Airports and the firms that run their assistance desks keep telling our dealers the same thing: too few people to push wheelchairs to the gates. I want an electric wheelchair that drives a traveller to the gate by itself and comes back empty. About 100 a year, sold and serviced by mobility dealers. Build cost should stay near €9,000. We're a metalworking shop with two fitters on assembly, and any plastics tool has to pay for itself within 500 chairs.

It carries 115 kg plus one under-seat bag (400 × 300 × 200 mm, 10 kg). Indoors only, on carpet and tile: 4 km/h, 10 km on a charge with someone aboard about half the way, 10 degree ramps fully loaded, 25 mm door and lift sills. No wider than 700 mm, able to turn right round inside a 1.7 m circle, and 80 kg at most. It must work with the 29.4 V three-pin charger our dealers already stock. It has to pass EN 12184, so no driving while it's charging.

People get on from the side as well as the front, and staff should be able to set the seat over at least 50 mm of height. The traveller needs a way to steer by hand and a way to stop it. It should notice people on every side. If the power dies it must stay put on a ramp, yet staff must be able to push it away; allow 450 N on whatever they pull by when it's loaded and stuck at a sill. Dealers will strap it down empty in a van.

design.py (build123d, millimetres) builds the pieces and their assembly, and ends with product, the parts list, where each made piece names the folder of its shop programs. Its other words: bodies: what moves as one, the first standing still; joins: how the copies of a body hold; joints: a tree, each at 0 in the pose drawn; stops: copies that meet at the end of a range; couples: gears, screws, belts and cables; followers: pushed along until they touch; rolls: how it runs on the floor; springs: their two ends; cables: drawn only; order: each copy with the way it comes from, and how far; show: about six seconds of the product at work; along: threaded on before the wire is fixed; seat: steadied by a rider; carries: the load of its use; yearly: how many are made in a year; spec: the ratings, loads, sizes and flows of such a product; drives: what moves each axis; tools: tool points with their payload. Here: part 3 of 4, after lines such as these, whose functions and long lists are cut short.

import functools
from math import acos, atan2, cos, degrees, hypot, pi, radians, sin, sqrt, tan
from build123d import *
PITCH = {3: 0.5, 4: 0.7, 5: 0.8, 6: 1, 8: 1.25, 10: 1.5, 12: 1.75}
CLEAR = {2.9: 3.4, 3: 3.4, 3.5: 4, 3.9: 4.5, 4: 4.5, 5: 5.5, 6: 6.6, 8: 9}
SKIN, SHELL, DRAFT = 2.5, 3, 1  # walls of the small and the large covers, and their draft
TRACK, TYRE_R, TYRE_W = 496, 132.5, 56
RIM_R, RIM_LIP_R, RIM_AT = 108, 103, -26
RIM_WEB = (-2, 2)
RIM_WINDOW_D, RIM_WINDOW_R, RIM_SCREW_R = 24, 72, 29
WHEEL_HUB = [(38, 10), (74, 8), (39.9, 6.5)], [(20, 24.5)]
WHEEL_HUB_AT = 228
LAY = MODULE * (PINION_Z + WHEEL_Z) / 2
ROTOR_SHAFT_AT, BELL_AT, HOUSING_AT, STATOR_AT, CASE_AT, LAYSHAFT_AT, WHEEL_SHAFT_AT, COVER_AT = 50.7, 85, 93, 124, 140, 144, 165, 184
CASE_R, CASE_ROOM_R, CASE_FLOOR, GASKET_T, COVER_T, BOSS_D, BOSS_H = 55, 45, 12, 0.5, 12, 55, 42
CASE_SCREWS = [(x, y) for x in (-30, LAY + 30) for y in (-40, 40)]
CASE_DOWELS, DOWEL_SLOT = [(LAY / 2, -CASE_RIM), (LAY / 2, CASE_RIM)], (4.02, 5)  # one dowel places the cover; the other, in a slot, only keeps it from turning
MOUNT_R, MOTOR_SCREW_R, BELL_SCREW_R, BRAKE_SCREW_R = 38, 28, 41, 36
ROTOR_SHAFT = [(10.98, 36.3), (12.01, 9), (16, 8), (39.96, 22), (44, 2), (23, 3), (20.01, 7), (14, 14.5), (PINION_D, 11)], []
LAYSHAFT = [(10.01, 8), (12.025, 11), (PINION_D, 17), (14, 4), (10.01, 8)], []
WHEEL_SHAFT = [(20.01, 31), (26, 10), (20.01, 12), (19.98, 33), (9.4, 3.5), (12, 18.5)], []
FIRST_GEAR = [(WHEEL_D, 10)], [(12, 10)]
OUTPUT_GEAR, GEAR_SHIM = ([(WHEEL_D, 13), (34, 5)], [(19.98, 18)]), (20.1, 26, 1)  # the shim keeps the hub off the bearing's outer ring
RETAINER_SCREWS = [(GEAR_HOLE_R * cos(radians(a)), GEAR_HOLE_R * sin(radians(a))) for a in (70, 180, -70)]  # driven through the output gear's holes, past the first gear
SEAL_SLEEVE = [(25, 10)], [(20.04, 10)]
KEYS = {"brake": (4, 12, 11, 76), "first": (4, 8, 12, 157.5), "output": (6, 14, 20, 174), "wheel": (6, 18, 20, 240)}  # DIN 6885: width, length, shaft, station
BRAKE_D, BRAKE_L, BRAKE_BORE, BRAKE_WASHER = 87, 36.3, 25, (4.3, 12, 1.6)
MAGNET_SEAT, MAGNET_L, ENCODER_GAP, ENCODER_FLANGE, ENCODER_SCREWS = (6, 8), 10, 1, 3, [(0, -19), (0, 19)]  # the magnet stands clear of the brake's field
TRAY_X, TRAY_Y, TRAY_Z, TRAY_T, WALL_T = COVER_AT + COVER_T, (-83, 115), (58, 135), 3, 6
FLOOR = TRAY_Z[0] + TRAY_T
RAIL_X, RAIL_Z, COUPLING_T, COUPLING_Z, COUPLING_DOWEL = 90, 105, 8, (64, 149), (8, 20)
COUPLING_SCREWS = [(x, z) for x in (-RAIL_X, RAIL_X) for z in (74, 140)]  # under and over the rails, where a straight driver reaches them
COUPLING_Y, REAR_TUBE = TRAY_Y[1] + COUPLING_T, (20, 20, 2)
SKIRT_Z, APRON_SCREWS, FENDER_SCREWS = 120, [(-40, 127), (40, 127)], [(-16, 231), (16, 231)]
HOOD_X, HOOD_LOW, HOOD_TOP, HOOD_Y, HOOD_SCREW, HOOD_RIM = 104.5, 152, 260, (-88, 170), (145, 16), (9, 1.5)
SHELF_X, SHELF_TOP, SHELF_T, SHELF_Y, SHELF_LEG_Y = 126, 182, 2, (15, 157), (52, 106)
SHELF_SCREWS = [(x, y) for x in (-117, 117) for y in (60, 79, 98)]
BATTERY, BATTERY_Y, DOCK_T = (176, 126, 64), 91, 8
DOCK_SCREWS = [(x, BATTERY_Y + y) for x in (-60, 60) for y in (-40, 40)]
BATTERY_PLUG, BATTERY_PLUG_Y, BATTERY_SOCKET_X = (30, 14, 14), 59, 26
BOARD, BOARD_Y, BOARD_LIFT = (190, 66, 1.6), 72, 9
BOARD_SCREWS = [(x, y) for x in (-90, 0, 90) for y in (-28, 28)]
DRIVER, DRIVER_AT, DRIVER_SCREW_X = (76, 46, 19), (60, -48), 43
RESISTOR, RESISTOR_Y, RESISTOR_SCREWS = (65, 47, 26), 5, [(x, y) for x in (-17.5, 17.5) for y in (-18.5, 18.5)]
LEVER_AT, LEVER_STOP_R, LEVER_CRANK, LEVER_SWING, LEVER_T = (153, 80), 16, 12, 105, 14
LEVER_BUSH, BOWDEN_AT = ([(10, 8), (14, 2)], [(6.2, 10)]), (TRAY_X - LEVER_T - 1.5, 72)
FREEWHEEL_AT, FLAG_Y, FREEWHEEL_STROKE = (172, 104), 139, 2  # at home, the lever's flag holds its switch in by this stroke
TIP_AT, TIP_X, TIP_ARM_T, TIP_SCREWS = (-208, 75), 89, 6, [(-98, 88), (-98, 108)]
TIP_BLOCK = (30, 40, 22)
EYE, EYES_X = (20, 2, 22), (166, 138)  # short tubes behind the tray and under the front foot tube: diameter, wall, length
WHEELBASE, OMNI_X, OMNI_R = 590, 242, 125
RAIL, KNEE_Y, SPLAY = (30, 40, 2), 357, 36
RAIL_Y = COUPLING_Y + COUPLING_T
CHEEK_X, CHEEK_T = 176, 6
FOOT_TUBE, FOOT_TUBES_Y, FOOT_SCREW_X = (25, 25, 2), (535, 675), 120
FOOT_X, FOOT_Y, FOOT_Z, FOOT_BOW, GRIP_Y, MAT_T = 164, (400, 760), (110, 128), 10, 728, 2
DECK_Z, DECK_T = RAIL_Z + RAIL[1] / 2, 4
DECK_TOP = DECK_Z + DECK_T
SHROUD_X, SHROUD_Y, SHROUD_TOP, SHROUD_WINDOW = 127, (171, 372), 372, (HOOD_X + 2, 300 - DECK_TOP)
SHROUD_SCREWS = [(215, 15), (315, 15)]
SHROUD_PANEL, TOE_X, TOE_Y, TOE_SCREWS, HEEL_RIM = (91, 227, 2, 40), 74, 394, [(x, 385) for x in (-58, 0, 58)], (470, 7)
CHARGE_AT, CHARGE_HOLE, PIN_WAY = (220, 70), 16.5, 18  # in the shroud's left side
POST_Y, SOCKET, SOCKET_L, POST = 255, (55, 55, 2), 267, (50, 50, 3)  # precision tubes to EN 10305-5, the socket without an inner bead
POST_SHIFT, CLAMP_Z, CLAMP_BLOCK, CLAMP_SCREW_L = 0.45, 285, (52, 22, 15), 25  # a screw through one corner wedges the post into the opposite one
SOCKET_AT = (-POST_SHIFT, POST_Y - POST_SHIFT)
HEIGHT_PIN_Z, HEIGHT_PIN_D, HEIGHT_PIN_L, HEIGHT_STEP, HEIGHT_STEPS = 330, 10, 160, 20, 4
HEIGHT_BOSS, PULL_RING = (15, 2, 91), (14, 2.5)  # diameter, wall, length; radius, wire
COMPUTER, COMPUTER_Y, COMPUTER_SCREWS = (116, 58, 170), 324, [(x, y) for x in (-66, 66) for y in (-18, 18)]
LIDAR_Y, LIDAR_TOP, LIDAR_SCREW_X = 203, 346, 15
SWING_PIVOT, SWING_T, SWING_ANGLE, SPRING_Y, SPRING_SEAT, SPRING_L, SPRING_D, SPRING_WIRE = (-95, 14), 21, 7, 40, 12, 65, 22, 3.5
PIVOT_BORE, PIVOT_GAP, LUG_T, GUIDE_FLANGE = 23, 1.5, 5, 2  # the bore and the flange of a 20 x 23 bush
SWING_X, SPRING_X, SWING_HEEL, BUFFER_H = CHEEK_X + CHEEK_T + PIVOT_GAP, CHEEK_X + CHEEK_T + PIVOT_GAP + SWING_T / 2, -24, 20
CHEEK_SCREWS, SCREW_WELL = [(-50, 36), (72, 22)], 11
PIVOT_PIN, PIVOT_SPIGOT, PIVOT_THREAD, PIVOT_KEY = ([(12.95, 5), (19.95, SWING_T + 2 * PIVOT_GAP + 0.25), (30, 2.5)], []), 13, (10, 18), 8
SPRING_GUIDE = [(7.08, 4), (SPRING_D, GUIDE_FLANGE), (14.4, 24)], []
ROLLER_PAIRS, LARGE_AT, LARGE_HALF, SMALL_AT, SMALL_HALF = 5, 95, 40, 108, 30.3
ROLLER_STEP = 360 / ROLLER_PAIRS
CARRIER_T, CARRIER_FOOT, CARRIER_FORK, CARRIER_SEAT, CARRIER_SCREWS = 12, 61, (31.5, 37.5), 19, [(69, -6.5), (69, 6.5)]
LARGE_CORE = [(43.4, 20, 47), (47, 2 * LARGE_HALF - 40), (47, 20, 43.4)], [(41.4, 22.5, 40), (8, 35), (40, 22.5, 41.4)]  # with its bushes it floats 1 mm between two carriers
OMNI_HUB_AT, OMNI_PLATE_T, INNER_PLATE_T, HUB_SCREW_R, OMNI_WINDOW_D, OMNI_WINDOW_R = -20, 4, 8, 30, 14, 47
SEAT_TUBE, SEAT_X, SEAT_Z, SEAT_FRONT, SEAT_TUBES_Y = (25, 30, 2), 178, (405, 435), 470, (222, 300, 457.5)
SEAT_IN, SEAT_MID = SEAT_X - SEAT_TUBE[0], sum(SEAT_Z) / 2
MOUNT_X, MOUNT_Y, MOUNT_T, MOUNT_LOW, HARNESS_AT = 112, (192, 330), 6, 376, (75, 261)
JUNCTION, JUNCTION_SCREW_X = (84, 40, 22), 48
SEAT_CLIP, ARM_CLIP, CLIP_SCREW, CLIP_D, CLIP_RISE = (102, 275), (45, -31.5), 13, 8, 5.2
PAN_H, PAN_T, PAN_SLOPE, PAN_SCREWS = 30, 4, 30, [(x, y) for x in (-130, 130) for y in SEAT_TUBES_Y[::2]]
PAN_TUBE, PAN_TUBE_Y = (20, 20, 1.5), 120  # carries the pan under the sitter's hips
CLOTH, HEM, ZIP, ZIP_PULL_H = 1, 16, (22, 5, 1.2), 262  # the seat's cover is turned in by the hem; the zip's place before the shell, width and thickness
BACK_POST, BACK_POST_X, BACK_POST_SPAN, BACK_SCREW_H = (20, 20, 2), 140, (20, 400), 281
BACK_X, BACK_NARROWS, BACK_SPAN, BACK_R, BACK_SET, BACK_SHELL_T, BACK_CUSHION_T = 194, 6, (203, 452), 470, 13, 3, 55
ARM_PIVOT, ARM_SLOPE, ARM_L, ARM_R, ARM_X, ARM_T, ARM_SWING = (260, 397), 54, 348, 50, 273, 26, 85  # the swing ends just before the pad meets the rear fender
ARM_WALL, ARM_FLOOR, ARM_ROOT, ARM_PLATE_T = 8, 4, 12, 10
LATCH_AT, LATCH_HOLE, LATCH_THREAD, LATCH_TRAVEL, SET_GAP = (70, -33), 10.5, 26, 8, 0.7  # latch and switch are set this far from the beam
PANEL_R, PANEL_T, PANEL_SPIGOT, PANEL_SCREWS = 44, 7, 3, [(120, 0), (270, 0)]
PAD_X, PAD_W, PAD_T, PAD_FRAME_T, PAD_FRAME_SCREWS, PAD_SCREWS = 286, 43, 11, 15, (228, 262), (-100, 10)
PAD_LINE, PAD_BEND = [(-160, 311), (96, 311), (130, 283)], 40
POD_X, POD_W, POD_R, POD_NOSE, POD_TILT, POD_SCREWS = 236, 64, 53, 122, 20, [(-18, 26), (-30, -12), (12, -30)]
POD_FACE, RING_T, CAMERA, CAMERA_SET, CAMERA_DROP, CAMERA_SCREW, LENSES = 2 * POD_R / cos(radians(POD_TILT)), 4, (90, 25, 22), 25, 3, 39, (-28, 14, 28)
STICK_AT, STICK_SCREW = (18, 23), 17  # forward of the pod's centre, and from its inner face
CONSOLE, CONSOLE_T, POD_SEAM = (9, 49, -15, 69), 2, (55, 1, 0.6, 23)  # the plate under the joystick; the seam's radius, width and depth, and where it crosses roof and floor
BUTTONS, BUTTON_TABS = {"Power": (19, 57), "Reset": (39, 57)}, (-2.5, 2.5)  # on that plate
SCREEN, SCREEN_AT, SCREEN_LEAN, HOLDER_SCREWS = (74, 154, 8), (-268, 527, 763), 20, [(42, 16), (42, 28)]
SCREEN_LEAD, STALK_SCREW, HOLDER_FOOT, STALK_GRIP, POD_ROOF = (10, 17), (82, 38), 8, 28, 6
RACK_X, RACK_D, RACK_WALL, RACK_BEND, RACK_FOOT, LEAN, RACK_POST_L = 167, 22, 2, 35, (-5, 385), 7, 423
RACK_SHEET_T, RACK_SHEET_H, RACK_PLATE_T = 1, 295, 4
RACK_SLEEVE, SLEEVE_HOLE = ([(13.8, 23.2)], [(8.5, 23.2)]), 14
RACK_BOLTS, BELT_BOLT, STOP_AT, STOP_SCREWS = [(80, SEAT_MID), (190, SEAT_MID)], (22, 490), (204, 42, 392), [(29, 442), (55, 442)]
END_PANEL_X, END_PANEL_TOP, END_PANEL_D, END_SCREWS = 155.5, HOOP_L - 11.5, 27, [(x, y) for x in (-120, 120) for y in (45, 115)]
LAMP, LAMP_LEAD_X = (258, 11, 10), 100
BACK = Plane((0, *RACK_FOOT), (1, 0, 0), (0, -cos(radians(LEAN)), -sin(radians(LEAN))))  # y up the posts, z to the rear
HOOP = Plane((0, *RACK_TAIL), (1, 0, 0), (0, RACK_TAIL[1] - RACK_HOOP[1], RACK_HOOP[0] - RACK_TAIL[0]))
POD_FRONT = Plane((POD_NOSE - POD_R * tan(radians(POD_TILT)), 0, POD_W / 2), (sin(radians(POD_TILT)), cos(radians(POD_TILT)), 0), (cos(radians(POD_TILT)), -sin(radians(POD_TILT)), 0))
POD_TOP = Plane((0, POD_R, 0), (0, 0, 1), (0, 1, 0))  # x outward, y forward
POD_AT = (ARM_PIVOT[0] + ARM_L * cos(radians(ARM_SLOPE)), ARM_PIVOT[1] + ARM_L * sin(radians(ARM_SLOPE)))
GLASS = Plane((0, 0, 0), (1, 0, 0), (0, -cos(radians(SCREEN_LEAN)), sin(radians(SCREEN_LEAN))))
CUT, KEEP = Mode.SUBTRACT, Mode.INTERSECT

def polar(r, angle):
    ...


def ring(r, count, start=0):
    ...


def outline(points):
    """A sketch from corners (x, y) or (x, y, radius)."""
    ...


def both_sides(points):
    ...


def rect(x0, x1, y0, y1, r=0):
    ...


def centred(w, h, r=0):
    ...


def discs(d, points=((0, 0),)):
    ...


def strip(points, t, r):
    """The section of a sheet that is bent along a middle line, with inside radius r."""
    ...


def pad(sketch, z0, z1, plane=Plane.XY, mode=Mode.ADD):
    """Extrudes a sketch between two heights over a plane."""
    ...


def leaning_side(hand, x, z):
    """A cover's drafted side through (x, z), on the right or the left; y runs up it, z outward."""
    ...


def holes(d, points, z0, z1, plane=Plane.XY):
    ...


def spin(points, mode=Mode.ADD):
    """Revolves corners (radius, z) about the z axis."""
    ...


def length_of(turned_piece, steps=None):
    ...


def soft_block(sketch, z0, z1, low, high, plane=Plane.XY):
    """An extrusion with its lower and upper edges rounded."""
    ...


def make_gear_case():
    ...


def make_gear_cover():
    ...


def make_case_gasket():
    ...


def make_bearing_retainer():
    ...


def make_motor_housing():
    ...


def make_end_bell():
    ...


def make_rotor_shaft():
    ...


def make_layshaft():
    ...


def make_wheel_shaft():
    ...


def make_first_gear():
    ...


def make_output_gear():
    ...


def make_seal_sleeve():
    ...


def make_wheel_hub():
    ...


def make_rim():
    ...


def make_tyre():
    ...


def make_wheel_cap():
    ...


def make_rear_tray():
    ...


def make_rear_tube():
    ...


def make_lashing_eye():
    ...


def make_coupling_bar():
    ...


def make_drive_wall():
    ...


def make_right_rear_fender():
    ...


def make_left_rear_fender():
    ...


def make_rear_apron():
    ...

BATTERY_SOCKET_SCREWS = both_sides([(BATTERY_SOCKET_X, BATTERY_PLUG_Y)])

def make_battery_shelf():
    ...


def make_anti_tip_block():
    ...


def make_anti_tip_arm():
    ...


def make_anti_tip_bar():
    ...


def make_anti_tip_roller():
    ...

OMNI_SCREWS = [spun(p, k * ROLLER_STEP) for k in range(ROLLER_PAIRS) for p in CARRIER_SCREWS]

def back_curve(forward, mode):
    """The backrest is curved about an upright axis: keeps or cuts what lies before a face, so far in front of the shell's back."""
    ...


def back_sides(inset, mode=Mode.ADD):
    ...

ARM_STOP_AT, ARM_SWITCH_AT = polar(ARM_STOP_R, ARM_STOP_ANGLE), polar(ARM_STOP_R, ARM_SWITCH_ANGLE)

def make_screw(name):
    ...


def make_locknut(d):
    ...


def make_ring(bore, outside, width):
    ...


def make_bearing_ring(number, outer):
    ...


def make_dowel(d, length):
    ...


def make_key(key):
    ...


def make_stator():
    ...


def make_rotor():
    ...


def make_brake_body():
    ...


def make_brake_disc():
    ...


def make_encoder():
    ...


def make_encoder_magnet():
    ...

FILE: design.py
BUTTON_CAP = [(4.4, -1), (4.4, 1.8, 0.3)]
ARM_SWITCH = [(4, -30), (4, 0)]
FREEWHEEL_PLUNGER = [(3, 7), (3, FLAG_Y - TRAY_Y[1] + TRAY_T, 2)]
LATCH_PIN = [(4.2, -LATCH_THREAD - LATCH_TRAVEL), (5, 0.8 - LATCH_THREAD - LATCH_TRAVEL), (5, 8.3), (9.6, 8.3), (9.6, 19, 10), (15.5, 25.5, 3), (15.5, 29.5, 3), (5.5, 37.3, 12)]
STICK_KNOB = [(4, -6, 3), (4, 8), (14, 8), (23, 13, 3), (22, 24, 7)]


def make_latch_body():
    with BuildPart() as body:
        pad(discs(16), -LATCH_THREAD, 0)
        chamfer(body.edges().group_by(Axis.Z)[0], 0.9)
        pad(outline(ring(19 / sqrt(3), 6)), 0, 8)
        holes(10.06, [(0, 0)], -LATCH_THREAD, 8)
    return body.part


def make_stick_base():
    with BuildPart() as base:
        pad(centred(26, 2 * STICK_SCREW + 10, 8), 0, 2)
        pad(discs(22), -20, 0)
        spin([(0, -6.1), (4.1, -6.1, 3), (4.1, -2), (7, 2), (0, 2)], CUT)
        holes(CLEAR[2.9], [(0, -STICK_SCREW), (0, STICK_SCREW)], 0, 2)
    return base.part


def make_camera():
    w, high, deep = CAMERA
    with BuildPart() as camera:
        pad(centred(w, high, 10), 0, deep)
        holes(10, [(x, 0) for x in LENSES], deep - 1.5, deep)
        holes(CLEAR[2.9], both_sides([(CAMERA_SCREW, 0)]), 0, deep)
        holes(7, both_sides([(CAMERA_SCREW, 0)]), 5, deep)
    return camera.part


def make_slab(w, h, t, r):
    with BuildPart() as slab:
        pad(centred(w, h, r), 0, t)
    return slab.part


def make_tube_plug():
    w, h, wall = SEAT_TUBE
    with BuildPart() as plug:
        add(soft_block(centred(w, h - 0.4, 2 * wall), 0, 3, 0, 1.5))
        pad(centred(w - 2 * wall, h - 2 * wall, wall), -12, 0)
    return plug.part


def make_stop_body():
    with BuildPart() as body:
        spin([(0, -9.5), (8, -9.5), (8, 0), (10, 0), (10, 5, 1.2), (6.7, 5), (6.7, 0), (0, 0)])
    return body.part


STOP_HEAD = [(6.55, 4.2), (6.55, 13), (15, 13, 1.5), (15, 27, 7)]


def make_stop_nut():
    with BuildPart() as nut:
        pad(discs(20), -6, -2)
        pad(discs(16) + discs(2, ring(10, 12)), -6, -2, mode=CUT)
    return nut.part


def make_stop_contacts():
    with BuildPart() as contacts:
        pad(centred(20, 20, 2), -15.5, -9.5)
        pad(centred(17.3, 17.8), -28, -15.5)
        pad([Pos(x, y) * centred(2.8, 0.5) for x in (-4.4, 4.4) for y in (-6.7, 6.7)], -34, -28)
    return contacts.part


def make_back_zip():
    forward, wide, thick = ZIP
    with BuildPart() as tape:
        back_sides(-thick)
        back_sides(0, CUT)
        back_curve(forward, KEEP)
        back_curve(forward + wide, CUT)
    return tape.part


def make_zip_pull():
    with BuildPart() as pull:
        add(soft_block(centred(7, 9, 2), 0, 3.5, 0, 1))
        pad(rect(-3.5, 3.5, -24, 0, 3), 2, 3.2)
        pad(rect(-1.5, 1.5, -21, -13, 1.4), 2, 3.2, mode=CUT)
    return pull.part


def make_belt_retractor():
    with BuildPart() as case:
        add(soft_block(rect(-6, 56, 0, 44, 18), -48, 40, 9, 9, Plane.YZ))
        add(soft_block(rect(-24, 24, -36, 20, 8), 0, 34, 0, 5))
        holes(8, [(0, 0)], 0, 16)
    return case.part


def make_belt_webbing():
    with BuildPart() as webbing:  # what stands out of the retractor, with the tongue's grip
        pad(strip([(56.75, 14), (56.75, 44.75), (4, 44.75)], 1.5, 18), -16, 30, Plane.YZ)
        add(soft_block(rect(-22, 36, -12, 10, 6), 44, 53, 0, 3))
    return webbing.part


def make_belt_tongue():
    with BuildPart() as tongue:
        pad(outline([(-6, -12), (-6, -54, 6), (20, -54, 6), (20, -12)]), 46.5, 49.5)
        pad(rect(1, 13, -45, -24, 2), 46.5, 49.5, mode=CUT)
    return tongue.part


def make_belt_buckle():
    with BuildPart() as buckle:
        pad(outline([(-16, 14, 10), (18, 14, 10), (52, -30), (24, -34), (-16, -10, 10)]), 0, 12)
        add(soft_block(rect(16, 62, -92, -18, 8), 4, 32, 5, 5))
        holes(8, [(0, 0)], 0, 12)
    return buckle.part


def make_buckle_button():
    with BuildPart() as button:
        add(soft_block(rect(24, 54, -98, -92, 2), 11, 27, 1, 1))
    return button.part


# ---------------------------------------------------------------- where each copy sits
R, L = SIDES = ("right", "left")
X, Y, Z, XM, YM, ZM = (1, 0, 0), (0, 1, 0), (0, 0, 1), (-1, 0, 0), (0, -1, 0), (0, 0, -1)
FLIP = Rot(180, 0, 0)
PIECES, PLACES, COPIES, BODIES = {}, {}, {}, {"base": []}


def across(x, y, z, angle=0):
    """A place on the right side: x forward, y up, z outward."""
    return Plane((x, y, z), Y, X).location * Rot(0, 0, angle)


def handed(v, side):
    return [round(c, 4) for c in (Vector(v).X * (-1 if side == L else 1), Vector(v).Y, Vector(v).Z)]


def mirrored(place):
    plane = Plane(place)
    return Plane(*(tuple(Vector(-v.X, v.Y, v.Z)) for v in (plane.origin, plane.x_dir, plane.z_dir))).location


def at(frame, z, points=((0, 0),), flip=False):
    return [frame * Pos(*p, z) * (FLIP if flip else Pos()) for p in points]


def fit(name, entry, body, places, side=None):
    """Lists copies of a piece; {s} in a body's name is the side, {k} the copy's number."""
    PIECES[name] = entry if "bought" in entry else {"folder": name.lower().replace(" ", "_").replace("-", "_"), **entry}
    for k, place in enumerate(places):
        PLACES.setdefault(name, []).append(place)
        copy = f"{name}-{len(PLACES[name])}"
        for key in {None, side}:
            COPIES.setdefault((name, key), []).append(copy)
        BODIES.setdefault(body.format(s=side, k=k % ROLLER_PAIRS + 1), []).append(copy)


def pair(name, entry, body, places, flat=0):
    """The same on both sides; a flat plate of that thickness is shifted across, and a name with {S} is a handed piece."""
    left = [Pos(-2 * p.position.X - flat, 0, 0) * p if flat else mirrored(p) for p in places]
    for side, those in ((R, places), (L, left)):
        fit(name.format(S=side.title()), entry, body, those, side)


def made(material, finish, *threads):
    return {"material": material, "finish": finish, **({"threads": list(threads)} if threads else {})}


def unit(name, material, finish, grams, *threads):
    return {"bought": name, "grams": grams, **made(material, finish, *threads)}


def std(name, finish="blackened steel"):
    return {"bought": name, "finish": finish}


def thread(male, d, start, end, pitch=None):
    return {"male": male, "d": d, "pitch": pitch or PITCH[d], "from": list(start), "to": list(end)}

def zip_side():
    """The zip's face on the backrest's right side, where its pull hangs."""
    low, high = BACK_SPAN
    lean, taper = BACK_NARROWS / (high - low), tan(radians(2))
    z = sqrt((BACK_R - ZIP[0] - ZIP[1] / 2) ** 2 - BACK_X ** 2) - BACK_R - BACK_SET
    return Plane((BACK_X + 2 + ZIP[2] - (ZIP_PULL_H - low) * lean + (z + 10) * taper, ZIP_PULL_H, z), (-taper, 0, -1), (1, lean, -taper))


def bearing(name, number, inner_body, outer_body, places):
    pair(f"{name} inner ring", std(f"BEARING {number}", "steel"), inner_body, places)
    pair(f"{name} outer ring", std(f"BEARING {number}", "steel"), outer_body, places)


ALLOY, BLACK = "aluminium 6061-T6", "#1c1d20 plastic"
COVER, PRINTED = made("ABS", BLACK), made("PA12", BLACK)
FRAME = made("structural steel S355", "black paint")
BARE, GEAR_STEEL, TURNED = made(ALLOY, "aluminium"), made("alloy steel 42CrMo4", "steel"), made("free-cutting steel 11SMnPb30", "blackened steel")
DARK_ALLOY, PIN_STEEL, TREAD = made(ALLOY, "#18191b paint"), made("steel C45", "blackened steel"), made("rubber NR", "#3a3c40 rubber")
MOTOR = "frameless torque motor 70 x 18, bore 40, 1.25 N m, Hall sensors, 24 V winding"
BRAKE = "spring-applied brake 4 N m, 24 V 20 W, bore 11, 87 x 36.3, cable release, encoder face"
STOP = "emergency stop button 16 mm, 30 mm head, twist release, 2 NC"
FREEWHEEL, CHARGE = "panel plunger limit switch M12x1, 2 NO, 24 V 1 A, travel 3", "charging socket 16 mm, 3 pins, 5 A"
LATCH, CONNECTOR = "index plunger M16x1.5, pin 10, travel 8, with rest position and 24 V pin sensor", "bayonet connector 20 mm, 19 pins, 5 A, panel socket and cable plug"
STICK, BELT, BUCKLE = "two-axis Hall joystick 5 V, spring centred", "lap belt retractor with webbing and tongue", "lap belt buckle on a stalk"
ZIPPER = "coil zip no. 5 with slider"
RIVET_NUT = unit("blind rivet nut M4, countersunk head 7, sheet 0.5-3, steel", "steel", "zinc steel", 1.1, thread(False, 4, (0, 0, -5.5), (0, 0, -10)))
AXLE, CHEEK, OMNI = across(0, 0, TYRE_R), across(CHEEK_X, WHEELBASE, OMNI_R), across(OMNI_X, WHEELBASE, OMNI_R, 90)
WHEEL, LAY_AXIS = AXLE * Pos(0, 0, TRACK / 2), AXLE * Pos(LAY, 0, 0)
FACING_BACK, FACING_FRONT = Plane.XZ.location, Plane((0, 0, 0), XM, Y).location

# Drives
pair("Gear case", BARE, "base", at(AXLE, CASE_AT))
pair("Case gasket", made("card", "#5d7f66 card"), "base", at(AXLE, COVER_AT - GASKET_T))
pair("Gear cover", BARE, "base", at(AXLE, COVER_AT))
pair("Case dowel", std("ISO2338 4x16", "steel"), "base", at(AXLE, COVER_AT - 8, CASE_DOWELS))
pair("Case screw", std("ISO4762 M4x16"), "base", at(AXLE, TRAY_X - 4.5, CASE_SCREWS))
pair("Bearing retainer", made("mild steel S235", "zinc steel"), "base", at(AXLE, COVER_AT - 2.5))
pair("Retainer screw", std("ISO7380 M4x8"), "base", at(AXLE, COVER_AT - 2.5, RETAINER_SCREWS, True))
pair("Motor housing", BARE, "base", at(AXLE, HOUSING_AT))
pair("Motor screw", std("ISO4762 M4x16"), "base", at(AXLE, CASE_AT + CASE_FLOOR - 4.5, ring(MOTOR_SCREW_R, 4, 45)))
pair("End bell", PIN_STEEL, "base", at(AXLE, BELL_AT))
pair("Bell screw", std("ISO4762 M4x16"), "base", at(AXLE, BELL_AT, ring(BELL_SCREW_R, 4, 45), True))
pair("Motor stator", unit(MOTOR, "laminated silicon steel", "copper", 273), "base", at(AXLE, STATOR_AT, flip=True))
pair("Motor rotor", unit(MOTOR, "steel ring with neodymium magnets", "nickel", 112), "{s} rotor", at(AXLE, STATOR_AT, flip=True))
pair("Rotor shaft", GEAR_STEEL, "{s} rotor", at(AXLE, ROTOR_SHAFT_AT))
bearing("Motor front bearing", "6804", "{s} rotor", "base", at(AXLE, ROTOR_SHAFT_AT + length_of(ROTOR_SHAFT, 6)))
bearing("Motor rear bearing", "6001", "{s} rotor", "base", at(AXLE, BELL_AT + 3))
pair("Brake body", unit(BRAKE, "mild steel S235", "zinc steel", 820, *[thread(False, 3, (*p, BRAKE_L), (*p, BRAKE_L - 7)) for p in ENCODER_SCREWS]), "base", at(AXLE, BELL_AT, flip=True))
pair("Brake disc", unit(BRAKE, "steel hub, aluminium disc with linings", "black linings", 80), "{s} rotor", at(AXLE, BELL_AT, flip=True))
pair("Brake washer", unit("heavy washer DIN 7349 M4, 4.3 x 12 x 1.6", "steel", "zinc steel", 1.2), "base", at(AXLE, BELL_AT - BRAKE_L, ring(BRAKE_SCREW_R, 3), True))
pair("Brake screw", std("ISO4762 M4x45"), "base", at(AXLE, BELL_AT - BRAKE_L - BRAKE_WASHER[2], ring(BRAKE_SCREW_R, 3), True))
pair("Encoder magnet", unit("diametric magnet 6 x 2.5 in a brass carrier, stem 6", "brass", "brass", 7), "{s} rotor", at(AXLE, ROTOR_SHAFT_AT, flip=True))
pair("Encoder", unit("on-axis magnetic encoder, 12 bit, 5 V, flange 46, spigot 25", "aluminium", "black paint", 28), "base", at(AXLE, BELL_AT - BRAKE_L, flip=True))
pair("Encoder screw", std("ISO4762 M3x8"), "base", at(AXLE, BELL_AT - BRAKE_L - ENCODER_FLANGE, ENCODER_SCREWS, True))
pair("Layshaft", GEAR_STEEL, "{s} layshaft", at(LAY_AXIS, LAYSHAFT_AT))
pair("First gear", GEAR_STEEL, "{s} layshaft", at(LAY_AXIS, LAYSHAFT_AT + length_of(LAYSHAFT, 2) - length_of(FIRST_GEAR)))
bearing("Layshaft bearing", "6000", "{s} layshaft", "base", at(LAY_AXIS, LAYSHAFT_AT) + at(LAY_AXIS, COVER_AT))
pair("Wheel shaft", GEAR_STEEL, "{s} wheel", at(AXLE, WHEEL_SHAFT_AT))
pair("Output gear", GEAR_STEEL, "{s} wheel", at(AXLE, WHEEL_SHAFT_AT))
pair("Gear shim", unit("shim ring DIN 988 20 x 26 x 1", "steel", "steel", 1.7), "{s} wheel", at(AXLE, WHEEL_SHAFT_AT + length_of(OUTPUT_GEAR)))
bearing("Wheel bearing", "6004", "{s} wheel", "base", at(AXLE, COVER_AT) + at(AXLE, WHEEL_SHAFT_AT + length_of(WHEEL_SHAFT, 2)))
pair("Seal sleeve", GEAR_STEEL, "{s} wheel", at(AXLE, WHEEL_HUB_AT - length_of(SEAL_SLEEVE)))
pair("Shaft seal", unit("rotary shaft seal 25 x 35 x 7, type A, nbr", "rubber NBR", "black rubber", 6), "base", at(AXLE, COVER_AT + BOSS_H - 7))
for key, body, axis in (("brake", "rotor", AXLE), ("first", "layshaft", LAY_AXIS), ("output", "wheel", AXLE), ("wheel", "wheel", AXLE)):
    width, length, _, station = KEYS[key]
    pair(f"{key.title()} key", unit(f"parallel key DIN 6885 A {width} x {width} x {length}", "steel C45", "steel", round(width * width * length / 135, 1)), "{s} " + body, at(axis, station))
pair("Drive screw", std("ISO4762 M6x16"), "base", at(AXLE, TRAY_X + WALL_T, ring(MOUNT_R, 4, 45)))

# Rear wheels
pair("Wheel hub", PIN_STEEL, "{s} wheel", at(AXLE, WHEEL_HUB_AT))
pair("Wheel washer", unit("heavy washer DIN 7349 M12, 13 x 30 x 6", "steel", "zinc steel", 27), "{s} wheel", at(AXLE, WHEEL_HUB_AT + length_of(WHEEL_HUB)))
pair("Wheel nut", std("ISO7040 M12", "zinc steel"), "{s} wheel", at(AXLE, WHEEL_HUB_AT + length_of(WHEEL_HUB) + 6))
pair("Rim", made(ALLOY, "#77797d paint"), "{s} wheel", at(WHEEL, RIM_AT))
pair("Rim screw", std("ISO4762 M6x12"), "{s} wheel", at(WHEEL, RIM_WEB[1], ring(RIM_SCREW_R, 5)))
pair("Tyre", TREAD, "{s} wheel", [WHEEL])
pair("Wheel cap", made("PA12", "#2e3034 plastic"), "{s} wheel", [WHEEL])

# Rear base
LEVER, HOOD_SIDE = across(TRAY_X, *LEVER_AT, LEVER_SWING) * FLIP, leaning_side(1, HOOD_X, HOOD_LOW).location
ON_BOARD, FREEWHEEL_SEAT = Pos(0, BOARD_Y, FLOOR + BOARD_LIFT), Plane((FREEWHEEL_AT[0], TRAY_Y[1] - TRAY_T, FREEWHEEL_AT[1]), X, Y).location
fit("Rear tray", FRAME, "base", [Pos()])
pair("Drive wall", FRAME, "base", at(AXLE, TRAY_X), WALL_T)
fit("Rear tube", FRAME, "base", [across(-TRAY_X, TRAY_Y[0] - REAR_TUBE[0] / 2, TRAY_Z[0] + REAR_TUBE[1] / 2)])
fit("Coupling bar", FRAME, "base", at(FACING_BACK, -COUPLING_Y), R)
fit("Coupling bar", FRAME, "base", at(FACING_FRONT, TRAY_Y[1]), L)
pair("Coupling dowel", std("ISO2338 8x20", "steel"), "base", at(FACING_FRONT, TRAY_Y[1], [(-RAIL_X, RAIL_Z)]))
pair("Anti-tip block", FRAME, "base", [across(TIP_X - TIP_BLOCK[2], TIP_SCREWS[0][0], TIP_SCREWS[0][1] + 10)])
pair("Lashing eye", FRAME, "base", [across(EYES_X[0], TRAY_Y[0] - EYE[0] / 2, TRAY_Z[0] + REAR_TUBE[1] + EYE[0] / 2), across(EYES_X[1], FOOT_TUBES_Y[1], FOOT_Z[0] - FOOT_TUBE[1] - EYE[0] / 2)])
pair("Anti-tip arm", FRAME, "base", [across(TIP_X, 0, 0)], TIP_ARM_T)
fit("Anti-tip bar", DARK_ALLOY, "base", [across(-TIP_X, *TIP_AT)])
pair("Anti-tip roller", made("acetal (POM)", BLACK), "{s} anti-tip roller", [across(TIP_X - 22.25, *TIP_AT)])
pair("Anti-tip screw", std("ISO4762 M6x16"), "base", at(across(TIP_X, 0, 0), TIP_ARM_T, TIP_SCREWS + [TIP_AT]))
fit("Right rear fender", COVER, "base", [Pos()], R)
fit("Left rear fender", COVER, "base", [Pos()], L)
fit("Rear apron", PRINTED, "base", [Pos()])
fit("Apron screw", std("ISO7380 M3x8"), "base", at(FACING_BACK, 5 - TRAY_Y[0], APRON_SCREWS))
pair("Fender tab screw", std("ISO7380 M4x8"), "base", at(across(TRAY_X + WALL_T, 0, 0), 2.2, FENDER_SCREWS))
fit("Battery shelf", FRAME, "base", [Pos()])
fit("Shelf screw", std("ISO7380 M3x5"), "base", at(Pos(), FLOOR + SHELF_T, SHELF_SCREWS))
fit("Clinch nut", std("CLINCH M4", "zinc steel"), "base", at(Pos(), SHELF_TOP - SHELF_T, DOCK_SCREWS + BATTERY_SOCKET_SCREWS, True))
pair("Clinch nut", std("CLINCH M4", "zinc steel"), "base", at(HOOD_SIDE, -SHELL - SHELF_T, [HOOD_SCREW], True))
fit("Battery dock", PRINTED, "base", [Pos(0, BATTERY_Y, SHELF_TOP)])
fit("Battery socket", unit("floating blind-mate socket for the pack, 40 A", "PBT", "black plastic", 22), "base", [Pos(0, BATTERY_PLUG_Y, SHELF_TOP)])
fit("Dock screw", std("ISO7380 M4x8"), "base", at(Pos(), SHELF_TOP + 3, DOCK_SCREWS + BATTERY_SOCKET_SCREWS))
fit("Battery", unit("lithium-ion battery pack 25.2 V 10.5 Ah, 40 A, with protection board, fuse and thermistor", "PC-ABS V0", "dark grey plastic", 2700), "base", [Pos(0, BATTERY_Y, SHELF_TOP + DOCK_T)])
fit("Battery hood", made("PC-ABS V0", "#0b0b0d plastic"), "base", [Pos()])
pair("Hood screw", unit("knurled thumb screw DIN 464 M4x8", "steel", "blackened steel", 7.7, thread(True, 4, (0, 0, 0), (0, 0, -8))), "base", at(HOOD_SIDE, 0, [HOOD_SCREW]))
fit("Power board", made("FR4", "green"), "base", [ON_BOARD])
fit("Board standoff", std("STANDOFF M3x12", "zinc steel"), "base", at(ON_BOARD, -BOARD_LIFT - TRAY_T, BOARD_SCREWS))
fit("Board screw", std("ISO4762 M3x6"), "base", at(ON_BOARD, BOARD[2], BOARD_SCREWS))
pair("Motor driver", unit("brushless servo drive 24 V, 20 A, 50 A peak, with enable, fault and encoder lines", "aluminium", "#27408b paint", 140), "base", [Pos(*DRIVER_AT, FLOOR)])
pair("Driver screw", std("ISO4762 M3x6"), "base", at(Pos(*DRIVER_AT, FLOOR), 3, both_sides([(DRIVER_SCREW_X, 0)])))
fit("Braking resistor", unit("aluminium-housed resistor 3.3 ohm 100 W", "aluminium", "#c9a545 paint", 115), "base", [Pos(0, RESISTOR_Y, FLOOR)])
fit("Resistor screw", std("ISO7380 M4x8"), "base", at(Pos(0, RESISTOR_Y, FLOOR), 4, RESISTOR_SCREWS))
pair("Brake lever", made("PA12", "#d0281e plastic"), "{s} brake lever", [LEVER])
pair("Lever bush", TURNED, "base", [LEVER])
pair("Lever screw", std("ISO7380 M6x16"), "base", at(LEVER, length_of(LEVER_BUSH)))
pair("Lever stop screw", std("ISO4762 M4x6"), "base", at(LEVER, 0, [polar(LEVER_STOP_R, LEVER_SWING / 2)]))
pair("Freewheel switch", unit(FREEWHEEL, "PBT", "black plastic", 14, thread(True, 12, (0, 0, 0), (0, 0, 17), 1)), "base", [FREEWHEEL_SEAT])
pair("Freewheel plunger", unit(FREEWHEEL, "stainless steel 304", "steel", 3), "{s} freewheel switch", [FREEWHEEL_SEAT])
pair("Freewheel switch nut", unit(FREEWHEEL, "brass", "nickel", 1.5, thread(False, 12, (0, 0, 0), (0, 0, 3), 1)), "base", at(FREEWHEEL_SEAT, TRAY_T + COUPLING_T))

# Front base
DECK, CLAMP, CHARGE_SEAT = Pos(0, 0, DECK_TOP), Pos(*SOCKET_AT, CLAMP_Z) * Rot(0, 0, -135), leaning_side(-1, SHROUD_X, DECK_TOP).location * Pos(-CHARGE_AT[0], CHARGE_AT[1])
fit("Coupling plate", FRAME, "base", at(FACING_FRONT, COUPLING_Y))
fit("Coupling screw", std("ISO4762 M8x16"), "base", at(FACING_FRONT, RAIL_Y, COUPLING_SCREWS))
pair("Base rail", FRAME, "base", [Plane((RAIL_X, RAIL_Y, RAIL_Z), X, Y).location])
pair("Outrigger", FRAME, "base", [Pos(RAIL_X, KNEE_Y, RAIL_Z) * Rot(0, 0, -SPLAY) * Plane((0, 0, 0), X, Y).location])
fit("Deck tube", FRAME, "base", [across(RAIL[0] / 2 - RAIL_X, POST_Y + s * 28, RAIL_Z) for s in (-1, 1)])
fit("Foot tube", FRAME, "base", [across(-CHEEK_X, y, FOOT_Z[0] - FOOT_TUBE[1] / 2) for y in FOOT_TUBES_Y])
pair("Cheek", FRAME, "base", [CHEEK], CHEEK_T)
fit("Deck", FRAME, "base", at(DECK, -DECK_T))
fit("Post socket", FRAME, "base", at(DECK, 0, [SOCKET_AT]))
fit("Clamp block", FRAME, "base", at(CLAMP, -CLAMP_BLOCK[2] / 2))
fit("Lidar bracket", FRAME, "base", [Pos(0, LIDAR_Y, LIDAR_TOP)])
fit("Lidar", unit("scanning lidar 270 degrees, 10 m, 24 V 4 W", "PC", "#101012 plastic", 130, *[thread(False, 3, (x, 0, 0), (x, 0, -8)) for x in (-LIDAR_SCREW_X, LIDAR_SCREW_X)]), "base", [Pos(0, LIDAR_Y, LIDAR_TOP)])
fit("Lidar screw", std("ISO4762 M3x8"), "base", at(Pos(0, LIDAR_Y, LIDAR_TOP), 2, both_sides([(LIDAR_SCREW_X, 0)])))
fit("Computer", unit("fanless navigation computer 24 V 25 W with inertial sensor and LTE modem", "aluminium", "dark grey paint", 1400), "base", at(DECK, 0, [(0, COMPUTER_Y)]))
fit("Computer screw", std("ISO4762 M4x8"), "base", at(DECK * Pos(0, COMPUTER_Y), 3, COMPUTER_SCREWS))
fit("Shroud", COVER, "base", [DECK])
pair("Shroud screw", std("ISO7380 M4x8"), "base", at(leaning_side(1, SHROUD_X, DECK_TOP).location, 0, SHROUD_SCREWS))
fit("Shroud screw", std("ISO7380 M4x8"), "base", at(DECK, SHELL, TOE_SCREWS))
fit("Charge socket", unit(CHARGE, "zinc", "blackened steel", 10, thread(True, 16, (0, 0, 0), (0, 0, -12), 1)), "base", [CHARGE_SEAT])
fit("Charge socket nut", unit(CHARGE, "brass", "nickel", 2.5, thread(False, 16, (0, 0, 0), (0, 0, 3), 1)), "base", at(CHARGE_SEAT, -SHELL, flip=True))
fit("Footplate", made("PA6-GF30", BLACK), "base", [Pos()])
fit("Foot mat", made("rubber NR", "#34353a rubber"), "base", [Pos(0, 0, FOOT_Z[1])])
pair("Footplate screw", std("TAPPING 3.9x38"), "base", at(Pos(), FOOT_Z[0] - FOOT_TUBE[1], [(FOOT_SCREW_X, y) for y in FOOT_TUBES_Y], True))
pair("{S} front fender", COVER, "base", at(CHEEK, OMNI_X - CHEEK_X))
pair("Front fender screw", std("ISO7380 M4x8"), "base", at(CHEEK, -SKIN, CHEEK_SCREWS, True))

# Suspension
SWING, SPRING = across(SWING_X, WHEELBASE, OMNI_R), Pos(SPRING_X, WHEELBASE + SPRING_Y, OMNI_R + SPRING_SEAT + GUIDE_FLANGE)
BUFFER = Pos(SPRING_X, WHEELBASE + SPRING_Y, OMNI_R + SWING_HEEL - BUFFER_H)
PIVOT_BUSH = unit("flanged composite bush 20 x 23 x 11.5, flange 30", "steel", "bronze", 12)
pair("Spring lug", FRAME, "base", at(BUFFER, -LUG_T) + at(SPRING, SPRING_L + GUIDE_FLANGE))
pair("Swing arm", DARK_ALLOY, "{s} swing arm", [SWING], SWING_T)
pair("Swing bush", PIVOT_BUSH, "{s} swing arm", at(SWING, 0, [SWING_PIVOT], True) + at(SWING, SWING_T, [SWING_PIVOT]))
pair("Pivot pin", PIN_STEEL, "base", at(CHEEK, CHEEK_T - length_of(PIVOT_PIN, 1), [SWING_PIVOT]))
pair("Swing pivot screw", std("ISO7380 M10x16"), "base", at(CHEEK, 0, [SWING_PIVOT], True))
pair("Stub axle", made("alloy steel 42CrMo4", "blackened steel"), "{s} swing arm", at(SWING, -2))
pair("Suspension spring", made("spring steel", "blackened steel"), "base", [SPRING])
pair("Spring guide", made("acetal (POM)", BLACK), "{s} swing arm", at(SPRING, -length_of(SPRING_GUIDE, 2)))
pair("Spring guide", made("acetal (POM)", BLACK), "base", at(SPRING, SPRING_L + length_of(SPRING_GUIDE, 2), flip=True))
pair("Droop buffer", unit("rubber buffer mount 20 x 20 M6, two tapped holes", "rubber NR", "black rubber", 16, thread(False, 6, (0, 0, 0), (0, 0, 6))), "base", [BUFFER])
pair("Buffer screw", std("ISO7380 M6x10"), "base", at(BUFFER, -LUG_T, flip=True))

# Omni wheels
SPOKES = [OMNI * Rot(0, 0, k * ROLLER_STEP) for k in range(ROLLER_PAIRS)]
ROLLERS = {"small": [p * Pos(SMALL_AT, 0) * Rot(-90, 0, 0) for p in SPOKES], "large": [p * Rot(0, 0, ROLLER_STEP / 2) * Pos(LARGE_AT, 0) * Rot(-90, 0, 0) for p in SPOKES]}
pair("Roller carrier", made("wear steel 450 HB", "blackened steel"), "{s} omni wheel", [p * Pos(0, 0, -CARRIER_T / 2) for p in SPOKES])
for size, half, hub, pin in (("small", SMALL_HALF, SMALL_HALF, 75), ("large", LARGE_HALF, LARGE_CORE[1][1][1] / 2, 50)):
    body, name = "{s} " + size + " roller {k}", f"{size.title()} roller"
    pair(f"{name} core", made("aluminium 7075-T6", "#18191b paint"), body, [p * Pos(0, 0, -half) for p in ROLLERS[size]])
    pair(f"{name} tread", TREAD, body, [p * Pos(0, 0, -half) for p in ROLLERS[size]])
    pair(f"{name} bush", unit("flanged plain bush 6 x 8 x 8, steel and PTFE", "steel", "bronze", 1.6), body, [p * end * Pos(0, 0, hub) for end in (Pos(), FLIP) for p in ROLLERS[size]])
    pair(f"{name} axle", std(f"ISO2338 6x{pin}", "steel"), "{s} omni wheel", [p * Pos(0, 0, -pin / 2) for p in ROLLERS[size]])
pair("Omni hub", BARE, "{s} omni wheel", at(OMNI, OMNI_HUB_AT))
bearing("Hub bearing", "6201", "{s} swing arm", "{s} omni wheel", at(OMNI, 6) + at(OMNI, -16))
pair("Inner spacer", TURNED, "{s} swing arm", at(OMNI, -6))
pair("Outer spacer", BARE, "{s} omni wheel", at(OMNI, -6))
pair("Hub circlip", {**unit("internal circlip DIN 472 32 x 1.2", "spring steel", "blackened steel", 2.4), "flexible": True}, "{s} omni wheel", at(OMNI, -17.2))
pair("Axle nut", std("ISO7040 M10", "zinc steel"), "{s} swing arm", at(OMNI, 16))
pair("Inner omni plate", DARK_ALLOY, "{s} omni wheel", at(OMNI, -CARRIER_T / 2 - INNER_PLATE_T))
pair("Outer omni plate", DARK_ALLOY, "{s} omni wheel", at(OMNI, CARRIER_T / 2))
pair("Carrier screw", std("ISO4762 M5x25", "zinc steel"), "{s} omni wheel", at(OMNI, CARRIER_T / 2 + OMNI_PLATE_T, OMNI_SCREWS))
pair("Omni cap", PRINTED, "{s} omni wheel", [OMNI])
pair("Hub screw", std("ISO4762 M5x25"), "{s} omni wheel", at(OMNI, CARRIER_T / 2 + OMNI_PLATE_T, ring(HUB_SCREW_R, ROLLER_PAIRS)))

# Seat
PAN, JUNCTION_AT, CUSHION, UPHOLSTERY = Pos(0, 0, SEAT_Z[1]), Pos(0, HARNESS_AT[1], SEAT_Z[0]), made("foam", "#2a2b2e foam"), made("fabric", "#17181d fabric")
SOCKET_SIDE = across(SOCKET_AT[0] - SOCKET[0] / 2, POST_Y, HEIGHT_PIN_Z) * FLIP
POST_CORNER = (POST[0] / 2 - 2 * POST[2] - POST_SHIFT) * sqrt(2) + 2 * POST[2]
fit("Seat post", FRAME, "seat", at(DECK, 0, [(0, POST_Y)]))
fit("Height pin boss", FRAME, "base", [SOCKET_SIDE])
fit("Height pin", unit("double-acting ball lock pin 10 x 150, ring handle, stainless, 43 kN double shear", "stainless steel 304", "blackened steel", 109), "height pin", at(SOCKET_SIDE, HEIGHT_BOSS[2]))
fit("Post clamp screw", std(f"ISO4762 M8x{CLAMP_SCREW_L}"), "post clamp", at(CLAMP * Plane.YZ.location, POST_CORNER + CLAMP_SCREW_L))  # a key reaches it through the shroud's rear opening
fit("Seat mount", FRAME, "seat", [Pos()])
fit("Seat tube", FRAME, "seat", [across(-SEAT_IN, y, SEAT_MID) for y in SEAT_TUBES_Y])
fit("Pan tube", FRAME, "seat", [across(-SEAT_IN, PAN_TUBE_Y, SEAT_Z[1] - PAN_TUBE[1] / 2)])
pair("Seat rail", FRAME, "seat", at(FACING_BACK, -SEAT_FRONT, [(SEAT_X - SEAT_TUBE[0] / 2, SEAT_MID)]))
pair("Rail plug", unit("ribbed tube plug 25 x 30", "LDPE", "black plastic", 5), "seat", at(FACING_BACK, -SEAT_FRONT, [(SEAT_X - SEAT_TUBE[0] / 2, SEAT_MID)], True))
fit("Back tube", FRAME, "seat", [BACK.location * Plane((-SEAT_IN, BACK_POST_SPAN[0] + 12, -22), Y, X).location])
fit("Back post", FRAME, "seat", [BACK.location * Plane((s * BACK_POST_X, BACK_POST_SPAN[0], -2), XM, Y).location for s in (1, -1)])
pair("Arm stub", FRAME, "seat", [across(SEAT_X, SEAT_TUBES_Y[0], SEAT_MID)])
fit("Junction box", unit("USB hub and I/O junction box 24 V 2 W", "ABS", "black plastic", 110), "seat", [JUNCTION_AT])
fit("Junction screw", std("ISO7380 M4x8"), "seat", at(JUNCTION_AT, 3, both_sides([(JUNCTION_SCREW_X, 0)])))
UNDER_MOUNT = SEAT_Z[0] - MOUNT_T
fit("Seat socket", unit(CONNECTOR, "zinc", "nickel", 14, thread(True, 20, (0, 0, 0), (0, 0, -11), 1)), "seat", at(Pos(), UNDER_MOUNT, [HARNESS_AT], True))
fit("Seat socket nut", unit(CONNECTOR, "brass", "nickel", 3, thread(False, 20, (0, 0, 0), (0, 0, 3), 1)), "seat", at(Pos(), SEAT_Z[0], [HARNESS_AT]))
fit("Seat plug", unit(CONNECTOR, "zinc", "black plastic", 30), "seat", at(Pos(), UNDER_MOUNT, [HARNESS_AT], True))
fit("Seat pan", made("ABS", BLACK), "seat", [PAN])
fit("Pan nut", RIVET_NUT, "seat", at(PAN, 0, PAN_SCREWS))
fit("Pan washer", unit("large washer ISO 7093 M4, 12 x 1", "steel", "zinc steel", 0.8), "seat", at(PAN, PAN_T, PAN_SCREWS))
fit("Pan screw", std("ISO7380 M4x16"), "seat", at(PAN, PAN_T + 1, PAN_SCREWS))
fit("Seat switch", unit("membrane seat occupancy switch 120 x 80, 24 V", "PET", "grey plastic", 8), "seat", at(PAN, PAN_T, [(0, HARNESS_AT[1])]))
fit("Seat cushion", CUSHION, "seat", [PAN])
fit("Seat cover", UPHOLSTERY, "seat", [PAN])
fit("Back shell", COVER, "seat", [BACK.location])
fit("Back cushion", CUSHION, "seat", [BACK.location])
fit("Back cover", UPHOLSTERY, "seat", [BACK.location])
fit("Back zip", unit(ZIPPER, "polyester", "#0d0d10 fabric", 16), "seat", [BACK.location])
fit("Zip pull", unit(ZIPPER, "zinc", "nickel", 2), "seat", [BACK.location * zip_side().location])
fit("Back nut", RIVET_NUT, "seat", at(BACK.location, RACK_D / 2 - BACK_SHELL_T, [(s * BACK_POST_X, h) for h in (BACK_SCREW_H, BACK_POST_SPAN[1] - 15) for s in (1, -1)]))
fit("Back screw", std("ISO7380 M4x16", "zinc steel"), "seat", at(BACK.location, RACK_D / 2 + RACK_SHEET_T, both_sides([(BACK_POST_X, BACK_SCREW_H)])) + at(BACK.location, RACK_D / 2, both_sides([(BACK_POST_X, BACK_POST_SPAN[1] - 15)])))

# Rack, belt and stop buttons
RACK_SIDE, STOP_BUTTON = across(SEAT_X + RACK_PLATE_T, 0, 0), Pos(*STOP_AT) * FLIP
LAMP_BED = HOOP.location * Pos(0, END_PANEL_TOP - LAMP[1] / 2, END_PANEL_D - RACK_D / 2 - LAMP[2])
for side in SIDES:
    fit(f"{side.title()} rack tube", made("mild steel S235", "black paint"), "seat", [Pos()], side)
fit("Rack sheet", made("steel DC01", "black paint"), "seat", [Pos()])
pair("Rack plate", FRAME, "seat", at(RACK_SIDE, -RACK_PLATE_T), RACK_PLATE_T)
pair("Rack bolt", std("ISO7380 M8x40"), "seat", at(RACK_SIDE, 0, RACK_BOLTS))
pair("Rack sleeve", TURNED, "seat", at(across(SEAT_X - SEAT_TUBE[2], 0, 0), 0, RACK_BOLTS, True))
pair("Rack nut", std("ISO7040 M8"), "seat", at(across(SEAT_X - SEAT_TUBE[2], 0, 0), -length_of(RACK_SLEEVE), RACK_BOLTS, True))
fit("End panel", made("PA12", "white paint"), "seat", [HOOP.location])
fit("End panel screw", std("TAPPING 3.9x13"), "seat", at(HOOP.location, -RACK_D / 2 - RACK_SHEET_T, END_SCREWS, True))
fit("Lamp lens", made("acrylic", "#f01820 plastic"), "seat", [LAMP_BED])
fit("Tail lamp", unit("red LED strip 250 x 8, 24 V 2 W", "polyimide", "white plastic", 6), "seat", at(LAMP_BED, -3))
fit("Belt retractor", unit(BELT, "steel in a PP cover", "#101012 plastic", 480, thread(False, 8, (0, 0, 0), (0, 0, 16))), "seat", at(RACK_SIDE, 0, [BELT_BOLT]))
fit("Belt webbing", unit(BELT, "polyester webbing", "#26272b fabric", 60), "seat", at(RACK_SIDE, 0, [BELT_BOLT]))
fit("Belt tongue", unit(BELT, "steel", "chrome", 21), "seat", at(RACK_SIDE, 0, [BELT_BOLT]))
fit("Belt buckle", unit(BUCKLE, "steel in a PP cover", "#26272b plastic", 220, thread(False, 8, (0, 0, 0), (0, 0, 12))), "seat", [mirrored(RACK_SIDE * Pos(*BELT_BOLT))])
fit("Buckle button", unit(BUCKLE, "POM", "#e0382a plastic", 4), "seat", [mirrored(RACK_SIDE * Pos(*BELT_BOLT))])
pair("Belt bolt", std("ISO7380 M8x16"), "seat", at(RACK_SIDE, -RACK_PLATE_T, [BELT_BOLT], True))
pair("Stop box", PRINTED, "seat", [Pos(*STOP_AT)])
pair("Stop box screw", std("ISO7380 M4x10"), "seat", at(RACK_SIDE, 6, STOP_SCREWS))
pair("Stop button body", unit(STOP, "pa6", "black plastic", 5, thread(True, 16, (0, 0, -9.5), (0, 0, -0.5), 1)), "seat", [STOP_BUTTON])
pair("Stop button head", unit(STOP, "pa6", "red plastic", 6), "{s} stop button", [STOP_BUTTON])
pair("Stop button nut", unit(STOP, "pa6", "grey plastic", 1.5, thread(False, 16, (0, 0, -5.9), (0, 0, -2), 1)), "seat", at(STOP_BUTTON, -1))
pair("Stop button contacts", unit(STOP, "pa6", "grey plastic", 5), "seat", [STOP_BUTTON])

# Arms
ARM, POD = across(ARM_X, *ARM_PIVOT, ARM_SLOPE), across(POD_X, *POD_AT)
PAD, NOSE = across(PAD_X, *ARM_PIVOT), POD * POD_FRONT.location
STICK_FOOT, SCREEN_FOOT = Pos(POD_X + STICK_AT[1], POD_AT[0] + STICK_AT[0], POD_AT[1] + POD_R + CONSOLE_T), Pos(*SCREEN_AT)
pair("Arm plate", FRAME, "seat", [across(ARM_X - PIVOT_GAP - ARM_PLATE_T, *ARM_PIVOT)], ARM_PLATE_T)
pair("Pivot pin", PIN_STEEL, "seat", at(ARM, -PIVOT_GAP - length_of(PIVOT_PIN, 1)))
pair("Arm pivot screw", std("ISO7380 M10x16"), "seat", at(ARM, -PIVOT_GAP - ARM_PLATE_T, flip=True))
pair("Arm stop screw", std("ISO4762 M8x10"), "seat", at(ARM, -PIVOT_GAP, [ARM_STOP_AT]))
pair("Latch body", unit(LATCH, "steel", "blackened steel", 38, thread(True, 16, (0, 0, -1), (0, 0, -LATCH_THREAD), 1.5)), "seat", at(ARM, -SET_GAP - LATCH_THREAD, [LATCH_AT], True))
pair("Latch pin", unit(LATCH, "steel", "black plastic", 38), "{s} arm latch", at(ARM, -SET_GAP - LATCH_THREAD, [LATCH_AT], True))
pair("Latch nut", std("ISO4035 M16x1.5"), "seat", at(ARM, -PIVOT_GAP - ARM_PLATE_T, [LATCH_AT], True))
pair("Arm switch", unit("inductive proximity switch M8x1 x 30, 24 V, 2 mm on all metals", "stainless steel 304", "steel", 12, thread(True, 8, (0, 0, -30), (0, 0, 0), 1)), "seat", at(ARM, -SET_GAP, [ARM_SWITCH_AT]))
pair("Arm switch nut", std("ISO4035 M8x1"), "seat", at(ARM, -PIVOT_GAP - ARM_PLATE_T, [ARM_SWITCH_AT], True))

for body, frame in (("seat", Pos(*SEAT_CLIP, SEAT_Z[0]) * Rot(0, 0, -90)), ("{s} arm", ARM * Pos(*ARM_CLIP, ARM_ROOT) * Rot(0, 0, 90))):  # one at each end of the arm's cable loop
    pair("Cable clip", unit("nylon P-clip 8 mm, 10 wide, M4, black", "PA6", "black plastic", 1), body, [frame])
    pair("Clip screw", std("ISO7380 M4x8"), body, at(frame, 2.4, [(CLIP_SCREW, 0)]))
pair("{S} arm beam", DARK_ALLOY, "{s} arm", [ARM])
pair("Arm bush", PIVOT_BUSH, "{s} arm", at(ARM, 0, flip=True) + at(ARM, SWING_T))
pair("Arm panel", made("ABS", "white plastic"), "{s} arm", at(ARM, ARM_T))
pair("Arm panel screw", std("TAPPING 2.9x25"), "{s} arm", at(ARM, 6, PANEL_SCREWS, True))
pair("Pad frame", DARK_ALLOY, "{s} arm", at(PAD, -PAD_FRAME_T / 2), PAD_FRAME_T)
pair("Pad frame screw", std("ISO7380 M5x20"), "{s} arm", [ARM * Pos(x, ARM_R + 10, PAD_X - ARM_X) * Rot(-90, 0, 0) for x in PAD_FRAME_SCREWS])
for side, x in ((R, PAD_X), (L, -PAD_X)):
    fit("Arm pad", made("ABS", "#2b2c2f plastic"), "{s} arm", [across(x, *ARM_PIVOT)], side)
pair("Pad screw", std("TAPPING 3.5x19"), "{s} arm", [PAD * Pos(x, PAD_LINE[0][1] - PAD_T / 2 - 12) * Rot(90, 0, 0) for x in PAD_SCREWS])
pair("{S} pod", PRINTED, "{s} arm", [POD])
pair("Pod screw", std("TAPPING 3.9x16"), "{s} arm", at(ARM * Pos(ARM_L, 0), ARM_FLOOR, POD_SCREWS))
pair("Stereo camera", unit("stereo depth camera 90 x 25, USB 5 V 2 W, with blue status LEDs", "aluminium", "aluminium", 72), "{s} arm", at(NOSE * Pos(-CAMERA_DROP, 0), -CAMERA_SET))
pair("Camera screw", std("TAPPING 2.9x13"), "{s} arm", at(NOSE * Pos(-CAMERA_DROP, 0), 5 - CAMERA_SET, both_sides([(CAMERA_SCREW, 0)])))
pair("Light ring", made("resin", "#3f6dff plastic"), "{s} arm", [NOSE])
pair("Camera window", made("acrylic", "#0c0d12 plastic"), "{s} arm", at(NOSE, RING_T - 2))
fit("Joystick base", unit(STICK, "PA6", "black plastic", 30), "right arm", [STICK_FOOT])
fit("Joystick knob", unit(STICK, "PA6", "#2b2c2f plastic", 20), "joystick", [STICK_FOOT])
fit("Joystick screw", std("TAPPING 2.9x9.5"), "right arm", at(STICK_FOOT, 2, [(0, -STICK_SCREW), (0, STICK_SCREW)]))
for name, action in (("Power", "latching"), ("Reset", "momentary")):
    kind, seat = f"panel push button 12 mm, {action}, flush, 2 A", POD * POD_TOP.location * Pos(*BUTTONS[name], CONSOLE_T)
    fit(f"{name} button", unit(kind, "stainless steel 304", "blackened steel", 5, thread(True, 12, (0, 0, 0), (0, 0, -12), 0.75)), "right arm", [seat])
    fit(f"{name} button cap", unit(kind, "stainless steel 304", "blackened steel", 0.8), f"{name.lower()} button", [seat])
    fit(f"{name} button nut", unit(kind, "brass", "nickel", 1.1, thread(False, 12, (0, 0, -2), (0, 0, -5), 0.75)), "right arm", at(seat, 2 - CONSOLE_T - POD_ROOF))
fit("Screen holder", PRINTED, "left arm", [SCREEN_FOOT])
for name, length, grip, screws in (("Holder screw", 19, HOLDER_FOOT, HOLDER_SCREWS), ("Stalk screw", 38, STALK_GRIP, [STALK_SCREW])):
    fit(name, std(f"TAPPING 3.9x{length}"), "left arm", [Pos(-POD_X - out, POD_AT[0] + forward, POD_AT[1] + POD_R + grip) for forward, out in screws])
fit("Touchscreen", unit("6.3 inch touchscreen terminal with speaker, USB 5 V 3 W", "glass", "#e4e8fa plastic", 170), "left arm", at(SCREEN_FOOT * GLASS.location, -SCREEN[2], [(0, SCREEN[1] / 2)]))


def copies(name, piece=None):
    piece = piece or make_screw(PIECES[name]["bought"])
    return [place * piece for place in PLACES[name]]


if __name__ == "__main__":
    assembly = Compound(children=[
        *copies("Gear case", make_gear_case()),  # Gear case
        *copies("Case gasket", make_case_gasket()),  # Case gasket
        *copies("Gear cover", make_gear_cover()),  # Gear cover
        *copies("Case dowel", make_ring(0, 4, 16)),  # Case dowel
        *copies("Case screw"),  # Case screw
        *copies("Bearing retainer", make_bearing_retainer()),  # Bearing retainer
        *copies("Retainer screw"),  # Retainer screw
        *copies("Motor housing", make_motor_housing()),  # Motor housing
        *copies("Motor screw"),  # Motor screw
        *copies("End bell", make_end_bell()),  # End bell
        *copies("Bell screw"),  # Bell screw
        *copies("Motor stator", make_stator()),  # Motor stator
        *copies("Motor rotor", make_rotor()),  # Motor rotor
        *copies("Rotor shaft", make_rotor_shaft()),  # Rotor shaft
        *copies("Motor front bearing inner ring", make_bearing_ring("6804", False)),  # Motor front bearing inner ring
        *copies("Motor front bearing outer ring", make_bearing_ring("6804", True)),  # Motor front bearing outer ring
        *copies("Motor rear bearing inner ring", make_bearing_ring("6001", False)),  # Motor rear bearing inner ring
        *copies("Motor rear bearing outer ring", make_bearing_ring("6001", True)),  # Motor rear bearing outer ring
        *copies("Brake body", make_brake_body()),  # Brake body
        *copies("Brake disc", make_brake_disc()),  # Brake disc
        *copies("Brake washer", make_ring(*BRAKE_WASHER)),  # Brake washer
        *copies("Brake screw"),  # Brake screw
        *copies("Encoder magnet", make_encoder_magnet()),  # Encoder magnet
        *copies("Encoder", make_encoder()),  # Encoder
        *copies("Encoder screw"),  # Encoder screw
        *copies("Layshaft", make_layshaft()),  # Layshaft
        *copies("First gear", make_first_gear()),  # First gear
        *copies("Layshaft bearing inner ring", make_bearing_ring("6000", False)),  # Layshaft bearing inner ring
        *copies("Layshaft bearing outer ring", make_bearing_ring("6000", True)),  # Layshaft bearing outer ring
        *copies("Wheel shaft", make_wheel_shaft()),  # Wheel shaft
        *copies("Output gear", make_output_gear()),  # Output gear
        *copies("Gear shim", make_ring(*GEAR_SHIM)),  # Gear shim
        *copies("Wheel bearing inner ring", make_bearing_ring("6004", False)),  # Wheel bearing inner ring
        *copies("Wheel bearing outer ring", make_bearing_ring("6004", True)),  # Wheel bearing outer ring
        *copies("Seal sleeve", make_seal_sleeve()),  # Seal sleeve
        *copies("Shaft seal", make_ring(25, 35, 7)),  # Shaft seal
        *copies("Brake key", make_key("brake")),  # Brake key
        *copies("First key", make_key("first")),  # First key
        *copies("Output key", make_key("output")),  # Output key
        *copies("Wheel key", make_key("wheel")),  # Wheel key
        *copies("Drive screw"),  # Drive screw
        *copies("Wheel hub", make_wheel_hub()),  # Wheel hub
        *copies("Wheel washer", make_ring(13, 30, 6)),  # Wheel washer
        *copies("Wheel nut", make_locknut(12)),  # Wheel nut
        *copies("Rim", make_rim()),  # Rim
        *copies("Rim screw"),  # Rim screw
        *copies("Tyre", make_tyre()),  # Tyre
        *copies("Wheel cap", make_wheel_cap()),  # Wheel cap
        *copies("Rear tray", make_rear_tray()),  # Rear tray
        *copies("Drive wall", make_drive_wall()),  # Drive wall
        *copies("Rear tube", make_rear_tube()),  # Rear tube
        *copies("Coupling bar", make_coupling_bar()),  # Coupling bar
        *copies("Anti-tip block", make_anti_tip_block()),  # Anti-tip block
        *copies("Lashing eye", make_lashing_eye()),  # Lashing eye
        *copies("Coupling dowel", make_dowel(*COUPLING_DOWEL)),  # Coupling dowel
        *copies("Anti-tip arm", make_anti_tip_arm()),  # Anti-tip arm
        *copies("Anti-tip bar", make_anti_tip_bar()),  # Anti-tip bar
        *copies("Anti-tip roller", make_anti_tip_roller()),  # Anti-tip roller
        *copies("Anti-tip screw"),  # Anti-tip screw
        *copies("Right rear fender", make_right_rear_fender()),  # Right rear fender
        *copies("Left rear fender", make_left_rear_fender()),  # Left rear fender
        *copies("Rear apron", make_rear_apron()),  # Rear apron
        *copies("Apron screw"),  # Apron screw
        *copies("Fender tab screw"),  # Fender tab screw
        *copies("Battery shelf", make_battery_shelf()),  # Battery shelf
        *copies("Shelf screw"),  # Shelf screw
